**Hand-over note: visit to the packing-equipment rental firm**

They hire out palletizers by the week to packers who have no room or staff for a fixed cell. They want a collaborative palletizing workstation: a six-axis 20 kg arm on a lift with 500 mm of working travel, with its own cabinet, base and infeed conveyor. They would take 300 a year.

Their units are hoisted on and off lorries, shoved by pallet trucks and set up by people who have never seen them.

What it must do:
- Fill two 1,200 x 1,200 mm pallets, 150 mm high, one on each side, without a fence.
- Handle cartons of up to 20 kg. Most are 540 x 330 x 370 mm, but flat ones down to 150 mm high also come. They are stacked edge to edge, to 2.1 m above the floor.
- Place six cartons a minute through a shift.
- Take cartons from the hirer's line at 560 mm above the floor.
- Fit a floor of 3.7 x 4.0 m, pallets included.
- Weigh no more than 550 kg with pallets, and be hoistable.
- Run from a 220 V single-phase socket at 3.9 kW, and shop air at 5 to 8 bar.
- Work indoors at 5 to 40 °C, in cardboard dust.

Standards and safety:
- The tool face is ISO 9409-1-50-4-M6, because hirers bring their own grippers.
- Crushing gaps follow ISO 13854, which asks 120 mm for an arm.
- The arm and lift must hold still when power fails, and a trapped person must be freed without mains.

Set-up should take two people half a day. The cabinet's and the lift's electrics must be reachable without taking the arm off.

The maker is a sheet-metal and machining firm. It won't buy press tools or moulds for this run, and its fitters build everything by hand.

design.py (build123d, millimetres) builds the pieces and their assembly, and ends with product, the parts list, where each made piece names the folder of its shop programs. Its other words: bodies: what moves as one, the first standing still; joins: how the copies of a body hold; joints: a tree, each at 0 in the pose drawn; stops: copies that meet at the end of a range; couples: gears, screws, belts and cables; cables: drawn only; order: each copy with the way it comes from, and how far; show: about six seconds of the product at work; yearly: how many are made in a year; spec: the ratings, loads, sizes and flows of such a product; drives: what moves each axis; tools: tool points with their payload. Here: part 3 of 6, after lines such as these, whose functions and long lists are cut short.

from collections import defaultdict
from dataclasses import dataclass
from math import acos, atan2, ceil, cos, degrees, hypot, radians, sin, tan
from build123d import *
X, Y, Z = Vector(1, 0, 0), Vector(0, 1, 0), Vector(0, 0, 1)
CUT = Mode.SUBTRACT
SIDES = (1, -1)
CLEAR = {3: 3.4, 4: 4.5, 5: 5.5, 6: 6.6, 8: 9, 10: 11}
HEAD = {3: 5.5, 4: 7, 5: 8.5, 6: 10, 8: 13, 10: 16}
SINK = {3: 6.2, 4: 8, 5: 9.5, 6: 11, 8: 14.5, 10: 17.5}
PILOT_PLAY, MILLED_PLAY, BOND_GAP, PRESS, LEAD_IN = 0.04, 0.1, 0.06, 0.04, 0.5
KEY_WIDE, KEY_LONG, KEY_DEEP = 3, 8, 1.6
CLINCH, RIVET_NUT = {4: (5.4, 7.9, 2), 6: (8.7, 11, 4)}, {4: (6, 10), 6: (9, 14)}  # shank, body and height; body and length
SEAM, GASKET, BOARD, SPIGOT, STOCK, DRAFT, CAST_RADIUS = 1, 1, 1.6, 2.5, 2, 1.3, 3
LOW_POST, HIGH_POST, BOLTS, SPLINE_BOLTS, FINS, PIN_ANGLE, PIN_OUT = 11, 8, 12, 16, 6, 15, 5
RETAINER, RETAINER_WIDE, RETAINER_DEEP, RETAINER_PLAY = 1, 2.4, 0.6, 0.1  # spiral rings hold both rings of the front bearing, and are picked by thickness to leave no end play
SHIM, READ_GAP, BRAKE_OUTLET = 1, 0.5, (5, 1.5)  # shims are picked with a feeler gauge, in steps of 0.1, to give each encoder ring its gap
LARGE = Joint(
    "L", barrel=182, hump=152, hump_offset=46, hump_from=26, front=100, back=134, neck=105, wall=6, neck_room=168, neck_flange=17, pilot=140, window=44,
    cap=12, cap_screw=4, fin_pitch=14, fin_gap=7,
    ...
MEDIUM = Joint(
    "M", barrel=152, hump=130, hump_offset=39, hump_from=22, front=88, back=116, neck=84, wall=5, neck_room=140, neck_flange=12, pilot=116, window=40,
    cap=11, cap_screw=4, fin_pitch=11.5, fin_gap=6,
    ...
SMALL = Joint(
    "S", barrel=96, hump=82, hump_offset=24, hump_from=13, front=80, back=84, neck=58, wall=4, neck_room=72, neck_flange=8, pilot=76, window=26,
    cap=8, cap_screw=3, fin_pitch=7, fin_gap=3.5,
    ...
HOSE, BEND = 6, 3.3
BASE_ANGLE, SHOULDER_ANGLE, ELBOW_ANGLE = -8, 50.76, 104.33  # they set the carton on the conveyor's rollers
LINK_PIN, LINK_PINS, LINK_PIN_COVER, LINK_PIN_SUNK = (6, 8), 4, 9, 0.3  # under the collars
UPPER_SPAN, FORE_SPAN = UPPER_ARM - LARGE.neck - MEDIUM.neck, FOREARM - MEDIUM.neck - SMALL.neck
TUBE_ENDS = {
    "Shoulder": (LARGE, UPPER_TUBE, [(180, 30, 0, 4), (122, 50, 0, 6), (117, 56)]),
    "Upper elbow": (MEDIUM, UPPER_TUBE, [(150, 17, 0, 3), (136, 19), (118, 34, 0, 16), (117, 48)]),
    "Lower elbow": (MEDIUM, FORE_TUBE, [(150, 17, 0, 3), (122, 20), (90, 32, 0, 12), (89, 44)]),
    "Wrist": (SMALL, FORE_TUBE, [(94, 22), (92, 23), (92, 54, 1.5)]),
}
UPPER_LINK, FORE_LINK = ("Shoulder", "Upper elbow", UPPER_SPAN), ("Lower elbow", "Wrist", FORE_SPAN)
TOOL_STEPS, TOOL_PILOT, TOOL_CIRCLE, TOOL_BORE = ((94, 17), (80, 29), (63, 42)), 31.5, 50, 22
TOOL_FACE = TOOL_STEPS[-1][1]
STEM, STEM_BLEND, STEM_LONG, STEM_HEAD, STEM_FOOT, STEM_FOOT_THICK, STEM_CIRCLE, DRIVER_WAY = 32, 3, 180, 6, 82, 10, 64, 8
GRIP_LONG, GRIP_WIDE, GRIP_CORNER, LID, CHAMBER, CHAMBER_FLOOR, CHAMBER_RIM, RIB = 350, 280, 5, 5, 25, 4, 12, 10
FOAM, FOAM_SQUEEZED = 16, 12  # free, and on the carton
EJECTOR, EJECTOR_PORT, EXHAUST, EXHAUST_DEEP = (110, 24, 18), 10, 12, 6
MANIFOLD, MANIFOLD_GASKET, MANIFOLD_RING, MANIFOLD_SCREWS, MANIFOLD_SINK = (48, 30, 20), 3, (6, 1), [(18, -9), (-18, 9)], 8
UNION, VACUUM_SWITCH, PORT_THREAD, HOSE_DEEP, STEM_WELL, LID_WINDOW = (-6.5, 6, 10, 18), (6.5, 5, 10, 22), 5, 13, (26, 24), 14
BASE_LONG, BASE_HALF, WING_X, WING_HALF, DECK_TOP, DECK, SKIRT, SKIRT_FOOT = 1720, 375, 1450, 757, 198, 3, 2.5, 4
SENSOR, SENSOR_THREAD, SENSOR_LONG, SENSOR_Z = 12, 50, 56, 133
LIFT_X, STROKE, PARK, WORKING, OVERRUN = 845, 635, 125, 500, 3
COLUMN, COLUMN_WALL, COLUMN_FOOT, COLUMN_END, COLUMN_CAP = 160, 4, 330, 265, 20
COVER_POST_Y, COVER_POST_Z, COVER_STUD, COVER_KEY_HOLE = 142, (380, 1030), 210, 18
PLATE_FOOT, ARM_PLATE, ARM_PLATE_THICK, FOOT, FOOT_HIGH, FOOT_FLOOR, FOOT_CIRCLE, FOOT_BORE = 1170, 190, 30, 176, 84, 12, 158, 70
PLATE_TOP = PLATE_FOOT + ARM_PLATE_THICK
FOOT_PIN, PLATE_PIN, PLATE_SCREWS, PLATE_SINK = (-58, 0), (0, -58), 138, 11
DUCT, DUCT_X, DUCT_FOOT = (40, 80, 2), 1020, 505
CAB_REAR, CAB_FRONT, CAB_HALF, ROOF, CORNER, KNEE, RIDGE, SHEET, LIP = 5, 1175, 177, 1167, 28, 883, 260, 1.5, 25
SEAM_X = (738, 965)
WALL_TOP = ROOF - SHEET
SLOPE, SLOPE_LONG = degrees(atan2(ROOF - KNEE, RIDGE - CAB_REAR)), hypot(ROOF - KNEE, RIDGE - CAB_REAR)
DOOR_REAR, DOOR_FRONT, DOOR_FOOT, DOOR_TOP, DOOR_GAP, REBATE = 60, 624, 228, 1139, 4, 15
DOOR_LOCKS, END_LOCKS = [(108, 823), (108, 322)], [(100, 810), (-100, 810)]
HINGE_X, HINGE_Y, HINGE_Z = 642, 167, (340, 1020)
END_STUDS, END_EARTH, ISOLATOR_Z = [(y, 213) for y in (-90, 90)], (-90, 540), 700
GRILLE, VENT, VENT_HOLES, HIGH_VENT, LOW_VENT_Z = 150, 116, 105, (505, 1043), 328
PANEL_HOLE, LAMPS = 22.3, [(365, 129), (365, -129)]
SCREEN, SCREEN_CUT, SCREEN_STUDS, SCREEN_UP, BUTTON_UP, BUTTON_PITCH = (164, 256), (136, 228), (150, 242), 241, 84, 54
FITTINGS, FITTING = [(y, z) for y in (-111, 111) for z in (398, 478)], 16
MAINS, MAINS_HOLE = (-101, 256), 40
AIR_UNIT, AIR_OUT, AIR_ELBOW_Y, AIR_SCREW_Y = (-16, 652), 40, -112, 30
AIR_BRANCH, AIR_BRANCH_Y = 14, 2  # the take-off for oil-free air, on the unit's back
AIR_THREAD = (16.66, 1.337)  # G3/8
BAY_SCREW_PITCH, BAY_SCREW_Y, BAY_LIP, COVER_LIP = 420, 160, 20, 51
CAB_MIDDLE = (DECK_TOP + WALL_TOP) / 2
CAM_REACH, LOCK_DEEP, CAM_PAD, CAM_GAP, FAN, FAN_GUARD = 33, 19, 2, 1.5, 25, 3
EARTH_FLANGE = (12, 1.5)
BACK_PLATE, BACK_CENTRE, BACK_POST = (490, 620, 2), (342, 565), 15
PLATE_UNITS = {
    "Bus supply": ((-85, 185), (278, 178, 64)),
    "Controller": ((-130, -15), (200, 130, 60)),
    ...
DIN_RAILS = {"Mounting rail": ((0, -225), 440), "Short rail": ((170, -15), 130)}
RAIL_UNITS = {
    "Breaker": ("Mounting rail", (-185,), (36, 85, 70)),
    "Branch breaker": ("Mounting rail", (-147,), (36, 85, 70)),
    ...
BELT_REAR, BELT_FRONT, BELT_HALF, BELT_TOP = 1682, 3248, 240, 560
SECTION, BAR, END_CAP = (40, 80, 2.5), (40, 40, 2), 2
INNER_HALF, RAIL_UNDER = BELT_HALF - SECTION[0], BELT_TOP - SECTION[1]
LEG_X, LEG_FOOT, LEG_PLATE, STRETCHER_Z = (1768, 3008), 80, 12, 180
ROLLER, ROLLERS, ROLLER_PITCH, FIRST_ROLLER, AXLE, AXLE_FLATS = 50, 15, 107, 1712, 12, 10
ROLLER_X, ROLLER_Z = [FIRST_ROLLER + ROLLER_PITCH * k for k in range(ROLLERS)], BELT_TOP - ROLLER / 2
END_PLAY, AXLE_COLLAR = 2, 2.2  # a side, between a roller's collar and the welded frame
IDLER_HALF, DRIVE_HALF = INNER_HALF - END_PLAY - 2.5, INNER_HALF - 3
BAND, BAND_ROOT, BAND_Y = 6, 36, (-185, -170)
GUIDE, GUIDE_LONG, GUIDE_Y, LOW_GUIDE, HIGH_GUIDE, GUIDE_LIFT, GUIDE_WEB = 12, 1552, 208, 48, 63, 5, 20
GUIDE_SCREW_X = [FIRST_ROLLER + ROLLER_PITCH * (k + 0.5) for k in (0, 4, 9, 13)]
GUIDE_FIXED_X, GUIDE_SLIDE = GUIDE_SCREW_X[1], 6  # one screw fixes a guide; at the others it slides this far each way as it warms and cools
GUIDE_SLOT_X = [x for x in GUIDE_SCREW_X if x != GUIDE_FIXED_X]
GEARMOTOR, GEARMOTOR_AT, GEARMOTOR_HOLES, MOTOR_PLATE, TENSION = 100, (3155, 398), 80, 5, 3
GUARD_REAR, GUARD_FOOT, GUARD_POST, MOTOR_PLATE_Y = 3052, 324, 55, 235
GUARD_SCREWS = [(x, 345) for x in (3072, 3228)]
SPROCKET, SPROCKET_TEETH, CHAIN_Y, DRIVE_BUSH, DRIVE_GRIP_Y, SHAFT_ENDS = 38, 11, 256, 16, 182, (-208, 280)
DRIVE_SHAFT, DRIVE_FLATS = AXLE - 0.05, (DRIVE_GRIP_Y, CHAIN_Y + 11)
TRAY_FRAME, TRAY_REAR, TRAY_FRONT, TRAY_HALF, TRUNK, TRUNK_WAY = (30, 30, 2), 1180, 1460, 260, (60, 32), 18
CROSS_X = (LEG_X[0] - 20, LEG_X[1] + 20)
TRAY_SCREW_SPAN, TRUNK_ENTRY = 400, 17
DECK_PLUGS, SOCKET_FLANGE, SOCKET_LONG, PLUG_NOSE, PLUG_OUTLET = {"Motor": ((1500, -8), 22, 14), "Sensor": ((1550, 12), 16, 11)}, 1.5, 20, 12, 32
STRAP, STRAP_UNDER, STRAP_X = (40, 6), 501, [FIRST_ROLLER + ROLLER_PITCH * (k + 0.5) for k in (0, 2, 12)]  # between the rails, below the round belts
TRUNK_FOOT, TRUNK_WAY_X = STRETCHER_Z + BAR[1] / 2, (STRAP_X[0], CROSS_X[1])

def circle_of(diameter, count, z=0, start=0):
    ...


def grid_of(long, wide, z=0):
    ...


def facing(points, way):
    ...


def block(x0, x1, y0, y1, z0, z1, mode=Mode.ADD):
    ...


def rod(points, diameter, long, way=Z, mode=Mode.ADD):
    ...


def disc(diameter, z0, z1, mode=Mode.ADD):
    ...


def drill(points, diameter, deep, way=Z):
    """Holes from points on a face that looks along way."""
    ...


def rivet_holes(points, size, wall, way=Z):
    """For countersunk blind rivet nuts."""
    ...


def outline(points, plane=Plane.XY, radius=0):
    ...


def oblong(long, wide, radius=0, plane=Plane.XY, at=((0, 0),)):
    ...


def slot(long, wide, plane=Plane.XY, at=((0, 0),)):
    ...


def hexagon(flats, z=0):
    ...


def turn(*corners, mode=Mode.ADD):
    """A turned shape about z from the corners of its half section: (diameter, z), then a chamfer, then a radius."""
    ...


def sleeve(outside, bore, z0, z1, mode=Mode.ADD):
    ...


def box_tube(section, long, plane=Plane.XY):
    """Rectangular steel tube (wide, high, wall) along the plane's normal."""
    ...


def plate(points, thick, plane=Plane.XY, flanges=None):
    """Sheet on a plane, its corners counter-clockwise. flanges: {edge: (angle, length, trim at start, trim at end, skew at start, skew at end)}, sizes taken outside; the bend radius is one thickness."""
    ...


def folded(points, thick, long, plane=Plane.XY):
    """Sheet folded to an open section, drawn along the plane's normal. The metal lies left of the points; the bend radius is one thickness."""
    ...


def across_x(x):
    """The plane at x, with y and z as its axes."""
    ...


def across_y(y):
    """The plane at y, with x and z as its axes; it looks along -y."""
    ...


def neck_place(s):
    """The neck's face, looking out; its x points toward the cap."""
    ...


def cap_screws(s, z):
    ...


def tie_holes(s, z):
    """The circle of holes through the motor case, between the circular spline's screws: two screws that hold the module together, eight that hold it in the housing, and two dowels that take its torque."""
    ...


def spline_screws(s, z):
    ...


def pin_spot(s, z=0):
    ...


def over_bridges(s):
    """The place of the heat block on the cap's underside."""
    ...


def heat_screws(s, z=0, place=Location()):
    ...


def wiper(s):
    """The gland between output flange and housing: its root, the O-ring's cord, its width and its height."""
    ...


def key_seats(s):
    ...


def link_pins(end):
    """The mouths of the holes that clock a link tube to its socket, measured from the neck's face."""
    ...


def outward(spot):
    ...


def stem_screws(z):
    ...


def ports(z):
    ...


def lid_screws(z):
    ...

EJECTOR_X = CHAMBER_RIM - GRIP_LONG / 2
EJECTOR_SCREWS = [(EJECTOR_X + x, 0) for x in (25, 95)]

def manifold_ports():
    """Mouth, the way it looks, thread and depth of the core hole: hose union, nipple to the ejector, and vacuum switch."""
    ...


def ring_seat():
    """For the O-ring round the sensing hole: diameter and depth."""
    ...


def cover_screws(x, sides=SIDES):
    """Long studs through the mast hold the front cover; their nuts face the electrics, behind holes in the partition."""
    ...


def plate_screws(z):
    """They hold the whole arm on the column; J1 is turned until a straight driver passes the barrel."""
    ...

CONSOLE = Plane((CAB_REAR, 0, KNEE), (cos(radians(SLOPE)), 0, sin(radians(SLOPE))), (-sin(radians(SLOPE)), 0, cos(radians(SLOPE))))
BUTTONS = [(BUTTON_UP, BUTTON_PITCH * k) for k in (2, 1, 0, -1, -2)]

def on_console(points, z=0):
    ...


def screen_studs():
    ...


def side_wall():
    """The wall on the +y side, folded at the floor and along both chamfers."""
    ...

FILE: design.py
def doorway(grow, y):
    """The door's opening, grown all round."""
    rear, top, run = DOOR_REAR - grow, DOOR_TOP + grow, tan(radians(SLOPE))
    knee = KNEE + grow * (1 / cos(radians(SLOPE)) - run)
    return outline([(rear, DOOR_FOOT - grow), (DOOR_FRONT + grow, DOOR_FOOT - grow), (DOOR_FRONT + grow, top), (rear + (top - knee) / run, top), (rear, knee)], across_y(y), 3)


def vent_screws(middle, plane):
    return [plane.from_local_coords((middle[0] + p.X, middle[1] + p.Y)) for p in grid_of(VENT_HOLES, VENT_HOLES)]


def make_door_wall():
    with BuildPart() as part:
        side_wall()
        extrude(doorway(0, CAB_HALF), SHEET, mode=CUT)
    return part.part


def make_vent_wall():
    with BuildPart() as part:
        side_wall()
        drill([(HIGH_VENT[0], CAB_HALF, HIGH_VENT[1])], VENT, SHEET, Y)
        drill(vent_screws(HIGH_VENT, across_y(CAB_HALF)), CLEAR[4], SHEET, Y)
        mirror(about=Plane.XZ, mode=Mode.REPLACE)
    return part.part


def make_door_frame():
    """The rebate behind the door"""
    y = CAB_HALF - SHEET
    with BuildPart() as part:
        extrude(doorway(REBATE - 1, y), SHEET)
        block(DOOR_FRONT, HINGE_X + 20, y - SHEET, y, DOOR_FOOT + 40, DOOR_TOP - 40)
        extrude(doorway(-REBATE, y), SHEET, mode=CUT)
        for z in HINGE_Z:
            block(DOOR_FRONT - REBATE - 1, DOOR_FRONT, y - SHEET, y, z - 19, z + 19, CUT)
    return part.part


def door_studs(y):
    return [Vector(HINGE_X + p.X, y, z + p.Z) for z in HINGE_Z for p in hinge_studs()]


def make_door():
    with BuildPart() as part:
        extrude(doorway(-DOOR_GAP, CAB_HALF), SHEET)
        drill([(x, CAB_HALF, z) for x, z in DOOR_LOCKS], PANEL_HOLE, SHEET, Y)
        drill(door_studs(CAB_HALF), 5, SHEET, Y)
    return part.part


def make_door_rib():
    """Hat section, spot welded inside the door"""
    with BuildPart() as part:
        folded([(45, 0), (20, 0), (20, -20), (-20, -20), (-20, 0), (-45, 0)], SHEET, DOOR_TOP - DOOR_FOOT - 70)
    return part.part


def make_roof():
    """Roof and console in one; its tongue fills the front roof's slot behind the duct."""
    half = [(RIDGE, CAB_HALF - CORNER), (RIDGE + CORNER, CAB_HALF), (SEAM_X[1] - 1, CAB_HALF)]
    with BuildPart() as part:
        plate([(x, -y) for x, y in half] + half[::-1], SHEET, Plane((0, 0, ROOF), X, -Z), {5: (SLOPE, SLOPE_LONG - 0.5, 2.6, 2.6)})
        block(SEAM_X[1] - 1, DUCT_X - DUCT[0] / 2 - 4, -DUCT[1] / 2 - 3, DUCT[1] / 2 + 3, WALL_TOP, ROOF)
        extrude(oblong(COLUMN + 6, COLUMN + 6, 8, Plane.XY.offset(ROOF), [(LIFT_X, 0)]), -SHEET, mode=CUT)
        drill([(x, y, ROOF) for x, y in LAMPS], PANEL_HOLE, SHEET)
        extrude(oblong(*SCREEN_CUT, 3, CONSOLE, [(SCREEN_UP, 0)]), -SHEET, mode=CUT)
        drill(on_console(screen_studs()), CLEAR[4], SHEET, CONSOLE.z_dir)
        drill(on_console(BUTTONS), PANEL_HOLE, SHEET, CONSOLE.z_dir)
    return part.part


def make_front_roof():
    """Comes off with the front cover; its slot passes the duct"""
    half, end = [(SEAM_X[1], CAB_HALF), (CAB_FRONT - CORNER, CAB_HALF), (CAB_FRONT, CAB_HALF - CORNER)], DUCT_X + DUCT[0] / 2 + 4
    with BuildPart() as part:
        extrude(outline([(x, -y) for x, y in half] + half[::-1], Plane.XY.offset(WALL_TOP)), SHEET)
        extrude(oblong(2 * (end - SEAM_X[1]), DUCT[1] + 8, 6, Plane.XY.offset(WALL_TOP), [(SEAM_X[1], 0)]), SHEET, mode=CUT)
    return part.part


def bay_screws(x, sides=SIDES):
    return [Vector(x, k * BAY_SCREW_Y, CAB_MIDDLE + n * BAY_SCREW_PITCH) for k in sides for n in (-1, 0, 1)]


def make_partition():
    """Between the electrics and the lift"""
    with BuildPart() as part:
        extrude(oblong(2 * (CAB_HALF - SHEET), WALL_TOP - DECK_TOP, 0, across_x(SEAM_X[0]), [(0, CAB_MIDDLE)]), -SHEET)
        drill(bay_screws(SEAM_X[0]), CLEAR[4], SHEET, X)
        drill(cover_screws(SEAM_X[0]), COVER_KEY_HOLE, SHEET, X)
    return part.part


def make_bay_cover():
    rear, front = SEAM_X[0], SEAM_X[1] - 1
    with BuildPart() as part:
        folded([(front, CAB_HALF - BAY_LIP), (front, CAB_HALF), (rear, CAB_HALF), (rear, CAB_HALF - LIP - 2)], SHEET, WALL_TOP - DECK_TOP - 1, Plane.XY.offset(DECK_TOP + 0.5))
        drill(bay_screws(rear, (1,)), CLINCH[4][0], SHEET, -X)
    return part.part


def air_screws(x):
    return [Vector(x, AIR_UNIT[0] + k * AIR_SCREW_Y, AIR_UNIT[1]) for k in SIDES]


def make_front_cover():
    """Four studs hold it to the lift's mast. With the rear bar of the conveyor's frame lifted out, it draws forward into that frame and then up, and opens valve, junction box, end switches and energy chain."""
    half = [(SEAM_X[1], CAB_HALF - COVER_LIP), (SEAM_X[1], CAB_HALF), (CAB_FRONT - CORNER, CAB_HALF), (CAB_FRONT, CAB_HALF - CORNER)]
    with BuildPart() as part:
        folded([(x, -y) for x, y in half] + half[::-1], SHEET, WALL_TOP - DECK_TOP, Plane.XY.offset(DECK_TOP))
        drill([(CAB_FRONT, y, z) for y, z in FITTINGS], FITTING + 0.3, SHEET, X)
        drill([(CAB_FRONT, AIR_ELBOW_Y, AIR_UNIT[1])], 17, SHEET, X)
        drill([(CAB_FRONT, *MAINS)], MAINS_HOLE + 0.5, SHEET, X)
        drill([(CAB_FRONT, AIR_UNIT[0] + AIR_BRANCH_Y, AIR_UNIT[1])], AIR_BRANCH + 1, SHEET, X)
        drill(air_screws(CAB_FRONT), CLEAR[5], SHEET, X)
    return part.part


def make_end_frame():
    """The rebate behind the end panel"""
    plane, half = across_x(CAB_REAR + SHEET), CAB_HALF - CORNER - 0.8
    with BuildPart() as part:
        extrude(oblong(2 * half, KNEE - 2 - DECK_TOP, 0, plane, [(0, (KNEE - 2 + DECK_TOP) / 2)]), SHEET)
        extrude(oblong(2 * (END_LOCKS[0][0] + CAM_REACH), KNEE - DECK_TOP - 56, 8, plane, [(0, (KNEE + DECK_TOP) / 2)]), SHEET, mode=CUT)
        drill([(CAB_REAR + SHEET, y, z) for y, z in END_STUDS], CLEAR[5] + 1, SHEET, -X)
    return part.part


def make_end_panel():
    plane = across_x(CAB_REAR)
    with BuildPart() as part:
        extrude(oblong(2 * (CAB_HALF - CORNER - 2), KNEE - DECK_TOP - 4, 2, plane, [(0, (KNEE + DECK_TOP) / 2)]), SHEET)
        drill([(CAB_REAR, y, z) for y, z in END_LOCKS + [(0, ISOLATOR_Z)]], PANEL_HOLE, SHEET, -X)
        drill([(CAB_REAR, y, z) for y, z in END_STUDS], 5, SHEET, -X)
        drill([(CAB_REAR, 0, LOW_VENT_Z)], VENT, SHEET, -X)
        drill(vent_screws((0, LOW_VENT_Z), plane), CLEAR[4], SHEET, -X)
    return part.part


def unit_screws(name, z=0):
    (u, v), (wide, high, _) = PLATE_UNITS[name]
    return [p + Vector(u, v) for p in grid_of(wide - 16, high + 14, z)]


def back_screws(z=0):
    return grid_of(BACK_PLATE[0] - 30, BACK_PLATE[1] - 30, z)


def din_screws(z=0):
    return [Vector(u + k * (long / 2 - 7), v, z) for (u, v), long in DIN_RAILS.values() for k in SIDES]


def make_back_plate():
    """Carries the electrics on z = 0"""
    wide, high, thick = BACK_PLATE
    with BuildPart() as part:
        extrude(oblong(wide, high, 5), -thick)
        drill(back_screws(), CLEAR[6], thick)
        drill([p for name in PLATE_UNITS for p in unit_screws(name)] + din_screws(), CLINCH[4][0], thick)
    return part.part


# ================================================================ bought parts of the cabinet; the panel's face is z = 0
def make_plate_unit(name):
    wide, high, deep = PLATE_UNITS[name][1]
    with BuildPart() as part:
        extrude(oblong(wide, high + 28, 4), 2)
        extrude(oblong(wide, high, 3), deep - 10)
        extrude(oblong(wide - 14, 4, 0, Plane.XY.offset(deep - 10), [(0, high / 2 - 12 - 9 * k) for k in range(int(high / 18))]), -4, mode=CUT)
        block(6 - wide / 2, wide / 2 - 6, 4 - high / 2, 40 - high / 2, deep - 10, deep)
        drill(grid_of(wide - 16, high + 14, 2), CLEAR[4], 2)
    return part.part


def make_din_rail(name):
    """EN 60715, 35 x 7.5."""
    long, half = DIN_RAILS[name][1], [(13.5, 0), (13.5, 6.5), (17.5, 6.5), (17.5, 7.5), (12.5, 7.5), (12.5, 1)]
    with BuildPart() as part:
        extrude(outline(half + [(-y, z) for y, z in half[::-1]], across_x(-long / 2)), long)
        drill([(k * (long / 2 - 7), 0, 1) for k in SIDES], CLEAR[4], 1)
    return part.part


def make_rail_unit(name):
    """Its clip grips the 35 mm rail."""
    wide, high, deep = RAIL_UNITS[name][2]
    with BuildPart() as part:
        block(-wide / 2, wide / 2, -high / 2, high / 2, 4, deep - 14)
        block(-wide / 2, wide / 2, 14 - high / 2, high / 2 - 14, deep - 14, deep)
        block(-wide / 2, wide / 2, -17.5, 17.5, 6.5, 7.5, CUT)
        block(-wide / 2, wide / 2, -16.8, 16.8, 4, 6.5, CUT)
    return part.part


def make_weld_post(long, deep=12):
    with BuildPart() as part:
        disc(24, 0, 1.5)
        disc(12, 0, long)
        disc(6, long - deep, long, CUT)
    return part.part


def make_clinch_stud():
    with BuildPart() as part:
        turn((0, 0), (5, 0), (5, 10, 0.6), (0, 10))
    return part.part


def make_earth_stud():
    """Welded to the bare sheet and capped for painting; the lug lies on its plated flange"""
    flange, thick = EARTH_FLANGE
    with BuildPart() as part:
        turn((0, 0), (flange, 0), (flange, thick), (5, thick), (5, thick + 10, 0.6), (0, thick + 10))
    return part.part


def make_screen():
    with BuildPart() as part:
        extrude(oblong(*SCREEN, 6), 5)
        extrude(oblong(SCREEN[0] - 16, SCREEN[1] - 22, 1, Plane.XY.offset(5)), -0.6, mode=CUT)
        extrude(oblong(SCREEN_CUT[0] - 2, SCREEN_CUT[1] - 2, 4), -38)
        rod(grid_of(*SCREEN_STUDS), 4, 9, -Z)
    return part.part


def panel_barrel(*head):
    """An M22 body through the panel, with its terminals behind and this head in front."""
    turn((0, -36), (16, -36), (16, -28), (22, -28), (22, 0), *head)


def make_push_button():
    with BuildPart() as part:
        panel_barrel((27, 0), (27, 5, 1.5), (19, 5), (19, 7, 0.8), (0, 7))
    return part.part


def make_selector():
    with BuildPart() as part:
        panel_barrel((29, 0), (29, 9, 1.5), (0, 9))
        extrude(oblong(26, 7, 2), 22)
    return part.part


def make_stop_button():
    with BuildPart() as part:
        panel_barrel((29, 0), (29, 10), (22, 10), (22, 16), (38, 16), (38, 28, 0, 8), (0, 28))
    return part.part


def make_lamp_base():
    with BuildPart() as part:
        panel_barrel((48, 0), (48, 24, 1), (0, 24))
    return part.part


def make_lamp_dome():
    with BuildPart() as part:
        turn((42, 24), (46, 24), (46, 52, 0, 21), (0, 52), (0, 50), (42, 50, 0, 19))
    return part.part


def make_isolator_plate():
    with BuildPart() as part:
        extrude(oblong(66, 66, 5), 9)
        turn((0, -12), (22, -12), (22, 0), (0, 0))
    return part.part


def make_isolator_knob():
    with BuildPart() as part:
        turn((0, 9), (52, 9), (50, 24, 2), (0, 24))
        extrude(oblong(14, 50, 4, Plane.XY.offset(24)), 18)
    return part.part


def make_isolator_switch():
    with BuildPart() as part:
        extrude(oblong(52, 52, 4), -58)
        disc(22, -13, 0, CUT)
    return part.part


def make_grille():
    with BuildPart() as part:
        extrude(oblong(GRILLE, GRILLE, 4), 10)
        chamfer(part.edges().group_by(Axis.Z)[-1], 2)
        extrude(oblong(GRILLE - 18, 4.6, 0, Plane.XY.offset(10), [(0, 9 * k) for k in range(-7, 8)]), -3.5, mode=CUT)
        extrude(oblong(VENT_HOLES - 14, 4.6, 0, Plane.XY, [(0, 9 * k) for k in range(-5, 6)]), 10, mode=CUT)
        drill(grid_of(VENT_HOLES, VENT_HOLES), 4, 6, -Z)
    return part.part


def make_fan():
    with BuildPart() as part:
        extrude(oblong(120, 120, 6), FAN)
        sleeve(VENT, 44, 3, FAN, CUT)
        sleeve(VENT, 44, 0, 3, CUT)
        block(-60, 60, -2.5, 2.5, 0, 3)
        block(-2.5, 2.5, -60, 60, 0, 3)
        with Locations((0, 0, 14)), PolarLocations(38, 7):
            Box(36, 26, 1.5, rotation=(35, 0, 0))
        drill(grid_of(VENT_HOLES, VENT_HOLES, FAN), CLEAR[4], FAN)
    return part.part


def make_fan_guard():
    with BuildPart() as part:
        extrude(oblong(120, 120, 6), FAN_GUARD)
        for ring in range(VENT, 40, -14):
            sleeve(ring, ring - 10, 0, FAN_GUARD, CUT)
        block(-60, 60, -1.5, 1.5, 0, FAN_GUARD)
        block(-1.5, 1.5, -60, 60, 0, FAN_GUARD)
        drill(grid_of(VENT_HOLES, VENT_HOLES, FAN_GUARD), CLEAR[4], FAN_GUARD)
    return part.part


def make_lock_housing():
    with BuildPart() as part:
        turn((17, 4), (28, 4, 1.5), (28, 0), (22, 0), (22, 1 - LOCK_DEEP), (12.1, 1 - LOCK_DEEP), (12.1, -6), (17, -6))
    return part.part


def make_lock_insert():
    with BuildPart() as part:
        turn((0, -LOCK_DEEP), (12, -LOCK_DEEP), (12, -5.95), (16.9, -5.95), (16.9, -2), (7, -2), (7, 3), (0, 3))
        block(-6.5, 6.5, -1, 1, -2, 3)
        block(-4, 4, -4, 4, -LOCK_DEEP - 2.5, -LOCK_DEEP)
        disc(5, -LOCK_DEEP - 2.5, 7 - LOCK_DEEP, CUT)
    return part.part


def make_lock_cam():
    """Points along +x and bears behind the rebate."""
    top, low = -2 * SHEET - CAM_GAP, -LOCK_DEEP
    with BuildPart() as part:
        extrude(outline([(-9, low), (-9, low - 3), (24, low - 3), (29, top - 3), (CAM_REACH + 8, top - 3), (CAM_REACH + 8, top), (26.5, top), (21.5, low)], across_y(8)), 16)
        block(-4, 4, -4, 4, low - 3, low, CUT)
    return part.part


def make_cam_pad():
    """Squeezed against the rebate, it holds the door tight and the cam in its place."""
    foot = -2 * SHEET - CAM_GAP
    with BuildPart() as part:
        block(CAM_REACH - 5, CAM_REACH + 8, -8, 8, foot, foot + CAM_PAD)
        chamfer(part.edges().group_by(Axis.Z)[-1], 1)
    return part.part


def make_hinge_leaf():
    """The concealed hinge's fixed leaf; its pin is the z axis"""
    back = CAB_HALF - 2 * SHEET - HINGE_Y
    with BuildPart() as part:
        for k in SIDES:
            block(-6, 16, -5, back, k * 15.1, k * 24)
        block(8, 16, back - 3, back, -24, 24)
        disc(5, -24, 24)
    return part.part


def hinge_studs():
    return [Vector(-42, CAB_HALF - SHEET - HINGE_Y, z) for z in (-8, 8)]


def make_hinge_neck():
    """The gooseneck that carries the door round the wall's edge"""
    face = CAB_HALF - SHEET - HINGE_Y
    with BuildPart() as part:
        sleeve(56, 48, -15, 15)
        block(2, 30, -30, 30, -15, 15, CUT)
        block(-30, 30, face, 30, -15, 15, CUT)
        block(-2, 2, -26, 0, -15, 15)
        block(-52, -25, face - 3, face, -15, 15)
        disc(10, -15, 15)
        disc(5.1, -15, 15, CUT)
        drill(hinge_studs(), CLEAR[5], 3, Y)
    return part.part


def make_fitting():
    """Bulkhead fitting with a quick-release nipple."""
    with BuildPart() as part:
        extrude(hexagon(24), 7)
        turn((0, -16), (FITTING, -16), (FITTING, 0), (22, 0), (22, 14), (28, 16), (28, 32, 2), (18, 32), (18, 42), (12, 44), (12, 60, 1), (0, 60))
        disc(6, -16, 60, CUT)
    return part.part


def make_mains_inlet():
    with BuildPart() as part:
        turn((0, -16), (MAINS_HOLE, -16), (MAINS_HOLE, 0), (60, 0), (60, 4, 2), (48, 4, 1), (48, 1.5), (0, 1.5))
    return part.part


AIR_BOWLS = (-30, 32)


def make_air_body():
    """The air comes in at -y and passes filter and regulator. The ejector's air leaves by the branch before the oiler, whose outlet is plugged. The wall is x = 0."""
    with BuildPart() as part:
        for y, wide, high in zip(AIR_BOWLS, (60, 56), (32, 30)):
            extrude(oblong(56, wide, 6, Plane.XY.offset(-32), [(AIR_OUT, y)]), 32 + high)
        block(AIR_OUT - 20, AIR_OUT + 20, -4, 8, -22, 22)
        block(0, AIR_OUT - 20, -44, 44, -14, 14)
        rod([(AIR_OUT + 28, AIR_BOWLS[0], 0)], 24, 3, X)
        drill([(AIR_OUT + 31, AIR_BOWLS[0], 0)], 12, 5, X)
        drill([(0, k * AIR_SCREW_Y, 0) for k in SIDES], 5, 11, -X)
        rod([(0, AIR_BRANCH_Y, 0)], AIR_BRANCH, 16, -X)
        drill([(-16, AIR_BRANCH_Y, 0)], HOSE, 14, -X)
        drill([(AIR_OUT, 60, 0)], AIR_THREAD[0], 8, Y)
    return part.part


def make_air_clamp():
    """Draws regulator and oiler together."""
    with BuildPart() as part:
        extrude(oblong(50, 60, 4, across_y(4), [(AIR_OUT + 5, 0)]), 4)
        block(0, AIR_OUT + 20, 0, 4, -22, 22, CUT)
    return part.part


def make_air_plug(thread, deep, flats, high):
    with BuildPart() as part:
        extrude(hexagon(flats), high)
        disc(thread, -deep, 0)
    return part.part


def make_air_knob():
    with BuildPart() as part:
        turn((0, 32), (42, 32), (42, 40), (44, 40), (41, 84, 3), (0, 84))
        with Locations((0, 0, 64)), PolarLocations(22, 12):
            Box(3, 3, 44, mode=CUT)
    return part.part


def make_oiler_dome():
    with BuildPart() as part:
        turn((0, 30), (22, 30), (22, 38), (18, 38), (18, 52, 2), (0, 52))
    return part.part


def make_air_bowl():
    with BuildPart() as part:
        turn((40, -32), (48, -32), (48, -44), (44, -44), (44, -122, 0, 8), (0, -122), (0, -119), (40, -119, 0, 6))
    return part.part


def make_air_drain():
    with BuildPart() as part:
        turn((0, -122), (24, -122), (22, -136), (12, -144), (0, -144))
    return part.part


def make_air_elbow():
    """The inlet: from behind the wall to the filter's port."""
    y = AIR_ELBOW_Y - AIR_UNIT[0]
    with BuildPart() as part:
        rod([(AIR_OUT, -60, 0)], 30, 14, -Y)
        rod([(AIR_OUT, -60, 0)], 22, -48 - y, -Y)
        rod([(0, y, 0)], 20, AIR_OUT, X)
        rod([(0, y, 0)], AIR_THREAD[0], 16, -X)
        drill([(-16, y, 0)], 6, 14, -X)
    return part.part


# ================================================================ conveyor
RAIL_MIDDLE, DRIVE_X = BELT_HALF - SECTION[0] / 2, ROLLER_X[-1]


def axle_slots(spots, side=1):
    return oblong(AXLE_FLATS + 0.2, 24, 4.5, Plane.XY.offset(BELT_TOP), [(x, side * (INNER_HALF + 1)) for x in spots])


def make_side_rail(side):
    """The rollers' axles drop into its slots; the rail on the +y side lets the drive shaft through."""
    with BuildPart() as part:
        box_tube(SECTION, BELT_FRONT - BELT_REAR - 2 * END_CAP, Plane((BELT_REAR + END_CAP, RAIL_MIDDLE, BELT_TOP - SECTION[1] / 2), Y, X))
        extrude(axle_slots(ROLLER_X[:-1]), ROLLER_Z - AXLE / 2 - BELT_TOP, mode=CUT)
        rivet_holes([(x, GUIDE_Y, BELT_TOP) for x in GUIDE_SCREW_X], 4, SECTION[2])
        drill([(DRIVE_X, INNER_HALF, ROLLER_Z)], DRIVE_BUSH, SECTION[0] if side > 0 else SECTION[2], -Y)
        if side < 0:
            mirror(about=Plane.XZ, mode=Mode.REPLACE)
    return part.part


def make_rail_cap():
    with BuildPart() as part:
        extrude(oblong(*SECTION[:2], 2 * SECTION[2], Plane.YZ), END_CAP)
    return part.part


def make_leg():
    with BuildPart() as part:
        box_tube((SECTION[1], SECTION[0], SECTION[2]), RAIL_UNDER - LEG_FOOT - LEG_PLATE)
    return part.part


def make_leg_plate():
    with BuildPart() as part:
        extrude(oblong(SECTION[1], SECTION[0], 2 * SECTION[2]), LEG_PLATE)
        disc(12, 0, LEG_PLATE, CUT)
    return part.part


def make_bar(long):
    with BuildPart() as part:
        box_tube(BAR, long, across_x(-long / 2))
        drill([(0, 0, -BAR[1] / 2)], 5, BAR[2], -Z)
    return part.part


def make_strap():
    """Ties the rails together; the two at the pick-up end carry the carton sensors"""
    wide, thick = STRAP
    with BuildPart() as part:
        extrude(oblong(wide, 2 * INNER_HALF), thick)
        disc(SENSOR, 0, thick, CUT)
    return part.part


def make_tray_bar(long, holes=False):
    """One mitred side of the frame that ties the conveyor to the base; its outside is +y."""
    wide, high, wall = TRAY_FRAME
    with BuildPart() as part:
        box_tube(TRAY_FRAME, long, across_x(-long / 2))
        extrude(outline([(-long / 2, wide / 2), (wide - long / 2, -wide / 2), (long / 2 - wide, -wide / 2), (long / 2, wide / 2)]), high, both=True, mode=Mode.INTERSECT)
        if holes:
            for k, hole in ((1, HEAD[6] + 2), (-1, CLEAR[6] + 1)):  # the screws clamp the lower wall, and their heads pass the upper one
                drill([(j * TRAY_SCREW_SPAN / 2, 0, k * high / 2) for j in SIDES], hole, wall, k * Z)
    return part.part


def make_trunk():
    wide, high = TRUNK
    with BuildPart() as part:
        folded([(-wide / 2, high), (-wide / 2, 0), (wide / 2, 0), (wide / 2, high)], SHEET, CROSS_X[1] + BAR[0] / 2 - TRAY_FRONT, Plane.YZ)
        drill([(x - TRAY_FRONT, wide / 2, TRUNK_ENTRY) for x in TRUNK_WAY_X], TRUNK_WAY, SHEET, Y)
        for (x, y), size, _ in DECK_PLUGS.values():
            drill([(x - TRAY_FRONT, y, SHEET)], size + 4, SHEET)
    return part.part


def make_deck_socket(name):
    """Its flange lies on z = 0, low enough for the trunk to pass"""
    _, size, _ = DECK_PLUGS[name]
    with BuildPart() as part:
        turn((0, -SOCKET_LONG), (size, -SOCKET_LONG, 1), (size, 0), (size + 6, 0), (size + 6, SOCKET_FLANGE), (size - 6, SOCKET_FLANGE, LEAD_IN), (size - 6, -PLUG_NOSE - 1), (0, -PLUG_NOSE - 1))
        block(0, size / 2 - 1.5, -1.05, 1.05, -PLUG_NOSE - 1, SOCKET_FLANGE, CUT)
    return part.part


def make_deck_plug(name):
    """Keyed, and locked by its sleeve; the cable leaves along +x"""
    (_, size, outlet), z = DECK_PLUGS[name], TRUNK_FOOT + TRUNK_ENTRY - DECK_TOP
    with BuildPart() as part:
        turn((0, -PLUG_NOSE), (size - 6.1, -PLUG_NOSE, LEAD_IN), (size - 6.1, SOCKET_FLANGE), (size, SOCKET_FLANGE), (size, z + outlet / 2 + 2, 1.5), (0, z + outlet / 2 + 2))
        rod([(0, 0, z)], outlet, PLUG_OUTLET, X)
        block(0, size / 2 - 1.6, -1, 1, 1 - PLUG_NOSE, SOCKET_FLANGE)
    return part.part


def roller_tube(half):
    """Along z, with a groove for each of the two round belts."""
    turn((0, -half), (ROLLER, -half, 2), (ROLLER, half, 2), (0, half))
    disc(ROLLER - 3, 38 - half, half - 30, CUT)
    for z in BAND_Y:
        sleeve(ROLLER + 1, BAND_ROOT + BAND, z - BAND / 2 - 0.2, z + BAND / 2 + 0.2, CUT)
        with Locations((0, 0, z)):
            Torus((BAND_ROOT + BAND) / 2 + 0.2, BAND / 2 + 0.2, mode=CUT)


def make_roller():
    with BuildPart() as part:
        roller_tube(IDLER_HALF)
        disc(AXLE + 0.1, -INNER_HALF, INNER_HALF, CUT)
    return part.part


def make_roller_axle():
    with BuildPart() as part:
        disc(AXLE, -GUIDE_Y, GUIDE_Y)
        for k in SIDES:
            disc(AXLE + 4, *sorted(k * (INNER_HALF - END_PLAY - z) for z in (0, AXLE_COLLAR)))
            for j in SIDES:
                block(j * AXLE_FLATS / 2, j * AXLE, -AXLE, AXLE, k * (INNER_HALF - END_PLAY), k * GUIDE_Y, CUT)
    return part.part


def make_drive_roller():
    with BuildPart() as part:
        roller_tube(DRIVE_HALF)
        disc(AXLE, -INNER_HALF, INNER_HALF, CUT)
        drill([(0, ROLLER / 2, DRIVE_GRIP_Y)], 6, ROLLER / 2, Y)
    return part.part


def make_drive_shaft():
    """Along z, with a flat under each set screw"""
    with BuildPart() as part:
        disc(DRIVE_SHAFT, *SHAFT_ENDS)
        for z in DRIVE_FLATS:
            block(-AXLE, AXLE, AXLE / 2 - 1, AXLE, z - 6, z + 6, CUT)
    return part.part


def make_drive_bush():
    with BuildPart() as part:
        turn((AXLE + 0.04, 2), (22, 2), (22, 0), (DRIVE_BUSH + 0.04, 0), (DRIVE_BUSH + 0.04, -8, 0.4), (AXLE + 0.04, -8))
    return part.part


def make_round_belt():
    with BuildPart() as part:
        with BuildLine() as path:
            radius = (BAND_ROOT + BAND) / 2
            Line((0, radius), (ROLLER_PITCH, radius))
            ThreePointArc((ROLLER_PITCH, radius), (ROLLER_PITCH + radius, 0), (ROLLER_PITCH, -radius))
            Line((ROLLER_PITCH, -radius), (0, -radius))
            ThreePointArc((0, -radius), (-radius, 0), (0, radius))
        with BuildSketch(Plane.YZ):
            with Locations((radius, 0)):
                Circle(BAND / 2)
        sweep(path=path.line)
    return part.part


def make_sprocket():
    """06B, 11 teeth."""
    with BuildPart() as part:
        disc(SPROCKET, -2.6, 2.6)
        drill(circle_of(SPROCKET - 4.2, SPROCKET_TEETH, 2.6), 6.4, 5.2)
        disc(24, 2.6, 18)
        disc(AXLE, -2.6, 18, CUT)
        drill([(0, 12, 11)], 6, 12, Y)
    return part.part


CHAIN_SPAN = hypot(DRIVE_X - GEARMOTOR_AT[0], ROLLER_Z - GEARMOTOR_AT[1])

def make_chain():
    with BuildPart() as part:
        middle = [(CHAIN_SPAN / 2, 0)]
        extrude(slot(CHAIN_SPAN + SPROCKET + 5, SPROCKET + 5, at=middle), 4.2, both=True)
        extrude(slot(CHAIN_SPAN + SPROCKET, SPROCKET, at=middle), 2.9, both=True, mode=CUT)
        extrude(slot(CHAIN_SPAN + 27, 27, at=middle), 4.2, both=True, mode=CUT)
    return part.part


def make_gearmotor():
    """Its mounting face is z = 0."""
    with BuildPart() as part:
        extrude(oblong(GEARMOTOR, GEARMOTOR, 6), -62)
        disc(GEARMOTOR - 8, -200, -62)
        extrude(oblong(GEARMOTOR, GEARMOTOR, 8, Plane.XY.offset(-195)), -62)
        disc(36, 0, 4)
        disc(AXLE + 0.1, -20, 4, CUT)
        drill(grid_of(GEARMOTOR_HOLES, GEARMOTOR_HOLES), 6, 14)
    return part.part


def make_gearmotor_shaft():
    with BuildPart() as part:
        disc(AXLE, -19.9, SHAFT_ENDS[1] - MOTOR_PLATE_Y + MOTOR_PLATE)
        block(-AXLE, AXLE, AXLE / 2 - 1, AXLE, 20, 60, CUT)
    return part.part


def motor_screws(y):
    return [Vector(GEARMOTOR_AT[0] + p.X, y, GEARMOTOR_AT[1] + p.Y) for p in grid_of(GEARMOTOR_HOLES, GEARMOTOR_HOLES)]


def make_motor_plate():
    """The motor slides in its slots to tension the chain."""
    rear, front, foot = GUARD_REAR + 3, BELT_FRONT - 3, GUARD_FOOT + 3
    with BuildPart() as part:
        extrude(oblong(front - rear, RAIL_UNDER - foot, 2, across_y(MOTOR_PLATE_Y), [((rear + front) / 2, (foot + RAIL_UNDER) / 2)]), MOTOR_PLATE)
        drill([(GEARMOTOR_AT[0], MOTOR_PLATE_Y, GEARMOTOR_AT[1])], 38 + 2 * TENSION, MOTOR_PLATE, Y)
        extrude(oblong(CLEAR[6], CLEAR[6] + 2 * TENSION, 3, across_y(MOTOR_PLATE_Y), [(p.X, p.Z) for p in motor_screws(0)]), MOTOR_PLATE, mode=CUT)
        drill([(x, MOTOR_PLATE_Y, z) for x, z in GUARD_SCREWS], CLEAR[6] + 0.4, MOTOR_PLATE, Y)
    return part.part


def make_guard():
    face = MOTOR_PLATE_Y + GUARD_POST + SHEET
    with BuildPart() as part:
        plate([(GUARD_REAR, GUARD_FOOT), (BELT_FRONT, GUARD_FOOT), (BELT_FRONT, BELT_TOP), (GUARD_REAR, BELT_TOP)], SHEET, across_y(face),
              {k: (90, face - BELT_HALF, 0.3, 0.3) for k in range(4)})
    return part.part


def make_guide(high):
    """Stands on z = 0, centred on y = 0."""
    start = (BELT_REAR + BELT_FRONT - GUIDE_LONG) / 2
    with BuildPart() as part:
        block(start, start + GUIDE_LONG, -GUIDE / 2, GUIDE / 2, 0, high)
        for wide, deep in ((CLEAR[4], high), (SINK[4], high - GUIDE_WEB)):
            drill([(GUIDE_FIXED_X, 0, high)], wide, deep)
            extrude(slot(wide + 2 * GUIDE_SLIDE, wide, Plane.XY.offset(high), [(x, 0) for x in GUIDE_SLOT_X]), -deep, mode=CUT)
    return part.part


# ================================================================ where each copy goes, on which body, and in which order
# Screws and set screws in the arm, the lift, the gripper and the chain drive are set with threadlocker, which also seals those that pass the vacuum chamber's walls
PLACES, BODIES, JOINS = defaultdict(list), defaultdict(list), []
HERE, FLIP = Location(), Rot(180, 0, 0)
BODIES["station"] = []


def toward(frame, way):
    return (Rot(*frame.orientation) * Pos(way)).position


def point(frame, *at):
    return (frame * Pos(*at)).position


def join(how, *pairs):
    """Joins each copy of the first list of a pair to each of the second."""
    JOINS.extend([a, b, how] for firsts, seconds in pairs for a in firsts for b in seconds)


def join_each(how, firsts, seconds):
    JOINS.extend([a, b, how] for a, b in zip(firsts, seconds))


class Bench(list):
    """The steps of one assembly. Places and ways are given in its frame."""

    def __init__(self, body="station", frame=HERE):
        self.body, self.frame = body, frame

    def set_out(self, piece, places=HERE, body=None):
        first = len(PLACES[piece])
        PLACES[piece] += [self.frame * p for p in (places if isinstance(places, list) else [places])]
        names = [f"{piece}-{k + 1}" for k in range(first, len(PLACES[piece]))]
        BODIES[body or self.body] += names
        return names

    def put(self, names, way=None, travel=300, **more):
        self.append({"put": names, **({"from": toward(self.frame, way), "travel": travel} if way else {}), **more})
        return names

    def fit(self, piece, places=HERE, way=None, travel=300, body=None, **more):
        return self.put(self.set_out(piece, places, body), way, travel, **more)

    def screw(self, piece, points, way, travel=100, body=None):
        return self.fit(piece, facing(points, way), way, travel, body)

    def screw_under(self, piece, points, lift, side):
        """Upright screws with something over them; each comes in from its own side."""
        for p in points:
            self.fit(piece, Pos(p), path=[toward(self.frame, Z) * lift, toward(self.frame, side(p)) * 200])

    def take(self, name, bench, way=None, travel=300, **more):
        self.append({"group": name, "steps": bench})
        self.put(["@" + name], way, travel, **more)


def bolt(s, which):
    return f"Screw M{s.bolt}x{s.lengths[which]}"


# ---------------------------------------------------------------- the arm's frames: a joint's origin is on the face of the link that its output is bolted to
FOOT_FACE = Pos(LIFT_X, 0, PLATE_TOP + FOOT_HIGH)
J1 = FOOT_FACE * Rot(0, 0, 90 + BASE_ANGLE)
J2 = J1 * neck_place(LARGE) * Rot(0, 0, SHOULDER_ANGLE)
J3 = J2 * neck_place(LARGE) * Pos(0, 0, UPPER_SPAN) * Rot(180, 0, 0) * neck_place(MEDIUM).inverse()
CORNER_FACE = J3 * Rot(0, 0, ELBOW_ANGLE - 180)
ELBOW_CORNER = CORNER_FACE * Rot(180, 0, 0)
J4 = ELBOW_CORNER * neck_place(MEDIUM) * Pos(0, 0, FORE_SPAN) * Rot(180, 0, 0) * neck_place(SMALL).inverse()
J5 = J4 * Rot(0, 0, SHOULDER_ANGLE + ELBOW_ANGLE - 90) * neck_place(SMALL).inverse()
J6 = J5 * Rot(0, 0, 90) * neck_place(SMALL).inverse()
TOOL = J6 * Rot(0, 0, 180 - BASE_ANGLE)
LID_TOP = TOOL * Pos(0, 0, -TOOL_FACE - STEM_LONG)
CHAMBER_FOOT = LID_TOP * Pos(0, 0, -LID - GASKET - CHAMBER)
# size, housing's frame, output's frame, body of the housing, body of the output
AXES = {
    "J1": (LARGE, J1, FOOT_FACE, "shoulder", "column"),
    "J2": (LARGE, J2, J1 * neck_place(LARGE), "upper arm", "shoulder"),
    "J3": (MEDIUM, J3, CORNER_FACE, "upper arm", "forearm"),
    "J4": (SMALL, J4, J5 * neck_place(SMALL), "forearm", "wrist 1"),
    "J5": (SMALL, J5, J6 * neck_place(SMALL), "wrist 1", "wrist 2"),
    "J6": (SMALL, J6, TOOL, "wrist 2", "tool"),
}
HOUSING = {"L": "Shoulder housing", "M": "Elbow housing", "S": "Wrist housing"}
DRIVE_PARTS = {}


def joint_module(axis):
    """Reducer, motor, brake and encoders, built and tried on the bench."""
    s, frame, out_frame, body, out_body = AXES[axis]
    n, rotor, out = " " + s.name, axis + " rotor", frame.inverse() * out_frame
    (dowel, short, long), keys = s.dowel, [Pos(seat / 2 - KEY_DEEP, 0, z) for seat, z in key_seats(s)]
    b = Bench(body, frame)
    flange = b.fit("Front flange" + n)
    seal = b.fit("Shaft seal" + n, Pos(0, 0, s.gear_top - SPIGOT), -Z, 30)
    front_pins = b.screw(f"Dowel {dowel}x{short}", tie_holes(s, s.front_top - short / 2)[2], Z, 30)
    r, at = Bench(rotor, frame), Pos(0, 0, s.bearing_foot)
    shaft = r.fit("Rotor shaft" + n)
    front = r.put(r.set_out("Front bearing outer" + n, at, body) + r.set_out("Front bearing inner" + n, at), -Z, 70)
    r.fit("Shaft retainer" + n, at * Pos(0, 0, -RETAINER), in_place="wound")
    b.take(rotor, r, Z, 70)
    b.fit("Bore retainer" + n, Pos(0, 0, s.bearing_top), in_place="wound")
    magnets = b.fit("Rotor" + n, HERE, Z, 120, rotor)
    b.fit("Key", keys[0], X, 100, rotor)
    g = Bench(body, frame)
    spline, flex, wave = g.set_out("Circular spline" + n), g.set_out("Flexspline" + n, out, out_body), g.set_out("Wave generator" + n, HERE, rotor)
    g.put(spline + flex + wave)
    g.fit("Spline O-ring" + n, Pos(0, 0, s.gear_top - 0.39 * s.cord), Z, 20)
    g.fit("Output O-ring" + n, Pos(0, 0, s.plate + 0.39 * s.cord), -Z, 20, out_body)
    b.take(axis + " reducer", g, -Z, 60)
    b.screw(bolt(s, 1), spline_screws(s, s.front_top - s.bolt - 1), Z, 150)
    c = Bench(body, frame)
    case, stator = c.fit("Motor case" + n), c.fit("Stator" + n, HERE, Z, 70)
    join("press", (c.screw("Lead grommet" + n, [(-s.stator / 2, 0, s.lead_z)], -X, 30), case))
    b.take(axis + " stator", c, Z, 130)
    at = Pos(0, 0, s.rear_bearing_z)
    rear = b.put(b.set_out("Rear bearing outer" + n, at) + b.set_out("Rear bearing inner" + n, at, rotor), Z, 80)
    b.fit("Wave washer" + n, at * Pos(0, 0, s.rear_bearing[2]), Z, 80)
    rear_flange = b.fit("Rear flange" + n, HERE, Z, 80)
    rear_pins = b.screw(f"Dowel {dowel}x{long}", tie_holes(s, s.case_top - short / 2)[2], Z, 60)
    b.screw(bolt(s, 2), tie_holes(s, s.seat - s.bolt - 1)[0], Z, 150)
    b.fit("Key", keys[1], X, 100, rotor)
    brake, hub = b.set_out("Brake" + n), b.set_out("Brake disc" + n, HERE, rotor)
    b.put(brake + hub, Z, 60)
    b.screw(f"Screw M{s.brake_screw}x{s.lengths[4]}", circle_of(s.brake_circle, 3, s.brake_top), Z, 60)
    motor_ring = b.fit("Motor ring" + n, HERE, Z, 30, rotor)  # pressed on while the shaft's nose is bare and stands on an anvil; the tail bearing passes its lip later
    o = Bench(out_body, out_frame)
    output = o.fit("Output flange" + n)
    nose_seal = o.fit("Nose seal" + n, Pos(0, 0, s.hub_top) * FLIP, Z, 20)
    tube = o.fit("Output tube" + n, HERE, Z, 50)
    join("glue", (o.fit("Cable bush" + n, HERE, -Z, 20), output))
    for piece in ("Wiper O-ring", "Wiper ring"):
        o.fit(piece + n, Pos(0, 0, wiper(s)[3]), in_place="opened")
    pin = o.fit(f"Dowel {s.pin}x{s.plate + 2 * PIN_OUT}", Pos(pin_spot(s, -PIN_OUT)[0]), -Z, 30)
    b.take(axis + " output", o, -Z, 220)
    at = Pos(0, 0, s.tail_bearing_z)
    tail = b.put(b.set_out("Tail bearing outer" + n, at, rotor) + b.set_out("Tail bearing inner" + n, at, out_body), Z, 30)
    b.fit("Ring shim" + n, Pos(0, 0, s.shaft_top), Z, 30, out_body)
    output_ring = b.fit("Output ring" + n, HERE, Z, 30, out_body)
    join("glue", (b.fit("Cable bush" + n, Pos(0, 0, s.tube_top) * FLIP, Z, 20, out_body), tube))
    b.screw("Reader shim", circle_of(s.post_circle, 3, s.brake_top, 60), Z, 30)
    b.screw(f"Standoff M3x{LOW_POST}", circle_of(s.post_circle, 3, s.brake_top + SHIM, 60), Z, 30)
    b.fit("Encoder reader" + n, HERE, Z, 30)
    b.screw(f"Standoff M3x{HIGH_POST}", circle_of(s.post_circle, 3, s.reader_z + BOARD, 60), Z, 30)
    join("press", (seal + front[:1] + front_pins, flange), (rear_pins, rear_flange), (front[1:] + rear[1:] + wave + motor_ring, shaft), (pin + nose_seal + tube, output), (tail[1:] + output_ring, tube))
    join("glue", (magnets, shaft), (stator, case))
    DRIVE_PARTS[axis] = stator + magnets, wave + flex
    return b


def bolt_output(bench, axis):
    """Puts a joint module on the link that its output turns."""
    s, _, out_frame, _, out_body = AXES[axis]
    b = Bench(out_body, out_frame)
    b.take(axis + " module", joint_module(axis), Z, 60)
    b.screw(bolt(s, 0), circle_of(s.out_circle, BOLTS, s.ring_top), Z, 200)
    bench += b


def close_housing(bench, name, s, frame, body, driven=True):
    b, c = Bench(body, frame), Bench(body, frame * Pos(0, 0, s.rim + GASKET))
    b.fit("Cap gasket " + s.name, Pos(0, 0, s.rim), Z, 30)
    c.fit("Cap " + s.name)
    if driven:
        heat_block = c.fit("Heat block " + s.name, over_bridges(s), -Z, 30)
        c.screw(f"Flat screw M3x{s.lengths[7]}", heat_screws(s, -s.heat_high, over_bridges(s)), -Z, 40)
        join("glue", (c.fit("Gap pad " + s.board, over_bridges(s) * Pos(0, 0, -s.heat_high), -Z, 30), heat_block))
    b.take(name + " cap", c, Z, 40)
    b.screw(f"Screw M{s.cap_screw}x{s.lengths[5]}", cap_screws(s, s.rim + GASKET + s.cap - s.cap_screw - 1), Z, 40)
    bench += b


def finish_joint(bench, axis):
    """Screws the module into its housing, and adds board and cap."""
    s, frame, _, body, _ = AXES[axis]
    b = Bench(body, frame)
    b.screw(bolt(s, 3), tie_holes(s, s.seat + s.bulkhead)[1], Z, 170)
    b.fit("Drive board " + s.board, Pos(0, 0, s.board_z), Z, 60)
    b.screw("Screw M3x6", circle_of(s.post_circle, 3, s.board_z + BOARD, 60), Z, 60)
    bench += b
    close_housing(bench, axis, s, frame, body)


def tube_end(bench, end, frame, body):
    s = TUBE_ENDS[end][0]
    b = Bench(body, frame * neck_place(s))
    socket = b.fit(end + " socket", HERE, Z, 40)
    join("press", (b.fit(f"Dowel {s.pin}x{s.socket_flange + PIN_OUT - (s.socket_flange + PIN_OUT) % 2}", Pos(pin_spot(s, -PIN_OUT)[0]), Z, 100), socket))
    b.screw(bolt(s, 6), circle_of(s.out_circle, BOLTS, s.socket_flange), Z, 100)
    collar = b.fit(end + " collar", HERE, Z, 100)
    bench += b
    return socket, collar, b.frame


def link(bench, piece, near, far, near_frame, far_frame, body):
    """A tube bonded between two sockets, and pinned while the bond is wet; the far housing comes with its socket on it."""
    head = Bench(body, far_frame)
    head.fit(HOUSING[TUBE_ENDS[far][0].name])
    ends = {near: tube_end(bench, near, near_frame, body), far: tube_end(head, far, far_frame, body)}
    b = Bench(body, ends[near][2])
    tube = b.fit(piece, HERE, Z, 90)
    b.take(far + " end", head, Z, 90)
    bench += b
    for end, (socket, collar, frame) in ends.items():
        p, s, back = Bench(body, frame), TUBE_ENDS[end][0], {collar[0]: toward(frame, Z) * 80}
        for spot in link_pins(end):
            way = outward(spot)
            pin = p.fit("Dowel {}x{}".format(*LINK_PIN), facing([spot - way * (LINK_PIN[1] + LINK_PIN_SUNK)], way), way, 12, aside=back)
            join("press", (pin, tube))
        join("glue", (tube, socket))
        join("press", (p.fit("Collar O-ring " + s.name, Pos(0, 0, s.socket_flange / 2), in_place="opened"), collar))  # it waits on the tube, and is rolled into its groove last
        bench += p


def hang_on(bench, axis, piece, frame):
    """The link after a joint takes that joint's module, and slides into the housing before it."""
    _, joint_frame, _, _, out_body = AXES[axis]
    aside, b = Bench(out_body, frame), Bench(out_body, joint_frame)
    aside.fit(piece)
    bolt_output(aside, axis)
    b.take(axis + " with its link", aside, -Z, 230)
    bench += b
    finish_joint(bench, axis)


def build_arm(bench):
    """The arm is built and tried on its plate. It goes onto the column in one piece, and its harness ends at the plug under the hood."""
    arm = Bench()
    build_foot(arm)
    for axis in ("J1", "J2"):
        _, frame, _, body, _ = AXES[axis]
        bolt_output(arm, axis)
        b = Bench(body, frame)
        b.fit(HOUSING["L"], HERE, Z, 230)
        arm += b
        finish_joint(arm, axis)
    link(arm, "Upper arm tube", *UPPER_LINK[:2], J2, J3, "upper arm")
    hang_on(arm, "J3", "Elbow corner", ELBOW_CORNER)
    link(arm, "Forearm tube", *FORE_LINK[:2], ELBOW_CORNER, J4, "forearm")
    close_housing(arm, "corner", MEDIUM, ELBOW_CORNER, "forearm", driven=False)
    hang_on(arm, "J4", HOUSING["S"], J5)
    hang_on(arm, "J5", HOUSING["S"], J6)
    hang_on(arm, "J6", "Tool flange", TOOL)
    bench.take("arm", arm, Z, 600)
    b = Bench("column", Pos(LIFT_X, 0, 0))
    b.screw_under("Screw M10x40", plate_screws(PLATE_TOP - PLATE_SINK), 55, lambda p: outward(Y * p.Y))
    bench += b


def build_gripper(bench):
    """Hose and switch cable hang 60 out of the stem, and are plugged in, in the open, before the gripper is lifted to the stem's foot."""
    b, g = Bench("tool", LID_TOP), Bench("tool", LID_TOP * Pos(0, 0, -LID))
    join("press", (["Tool flange-1"], b.fit("Dowel 6x12", Pos(TOOL_CIRCLE / 2, 0, STEM_LONG - STEM_HEAD), -Z, 30)))
    b.fit("Stem", HERE, -Z, 40)
    b.screw("Button screw M6x14", circle_of(TOOL_CIRCLE, 4, STEM_LONG - STEM_HEAD, 45), -Z, 40)
    lid = g.fit("Gripper lid")
    join("press", (g.screw("Clinch nut M6", stem_screws(0), -Z, 20), lid))
    c = Bench("tool", CHAMBER_FOOT)
    chamber = c.fit("Vacuum chamber")
    join("press", (c.fit("Check valve", [Pos(p) for p in ports(0)], Z, 40), chamber))
    m = Bench("tool", CHAMBER_FOOT * Pos(0, 0, CHAMBER_FLOOR))
    m.fit("Manifold")
    for piece, (mouth, way, _, _) in reversed(list(zip(("Hose union", "Air nipple", "Vacuum switch"), manifold_ports()))):
        m.screw(piece, [mouth], way, 30)
    m.fit("Manifold O-ring", Pos(VACUUM_SWITCH[0], 0, ring_seat()[1] / 2), -Z, 20)
    m.fit("Ejector", Pos(EJECTOR_X, 0), -X, 30)
    c.take("ejector", m, Z, 40)
    c.screw("Screw M4x16", [(x, y, CHAMBER_FLOOR + EJECTOR[2] - 6) for x, y in EJECTOR_SCREWS] + [(x, y, CHAMBER_FLOOR + MANIFOLD[2] - MANIFOLD_SINK) for x, y in MANIFOLD_SCREWS], Z, 40)
    c.fit("Manifold gasket", Pos(0, 0, CHAMBER_FLOOR + MANIFOLD[2]), Z, 40)
    join("press", (c.screw("Exhaust sleeve", [(EJECTOR_X + EXHAUST_DEEP, 0, CHAMBER_FLOOR + EJECTOR[2] / 2)], -X, 30), chamber))
    join("glue", (c.fit("Foam pad", Pos(0, 0, -FOAM), -Z, 30), chamber))
    c.fit("Lid gasket", Pos(0, 0, CHAMBER), Z, 30)
    g.take("chamber", c, -Z, 40)
    g.screw("Flat screw M4x12", lid_screws(LID), Z, 30)
    b.take("gripper", g, -Z, 60)
    b.screw_under("Button screw M6x20", stem_screws(STEM_FOOT_THICK), 25, outward)
    bench += b


def earth_studs(bench, spots, way, sheet):
    join("weld", (bench.screw("Earth stud", spots, way, 30), sheet))


def earth_joint(bench, stud, way):
    for piece, lift in (("Earth lug", 0), ("Toothed washer", 1), ("Nut M5", 1.6)):
        bench.screw(piece, [stud + way * (EARTH_FLANGE[1] + lift)], way, 30)
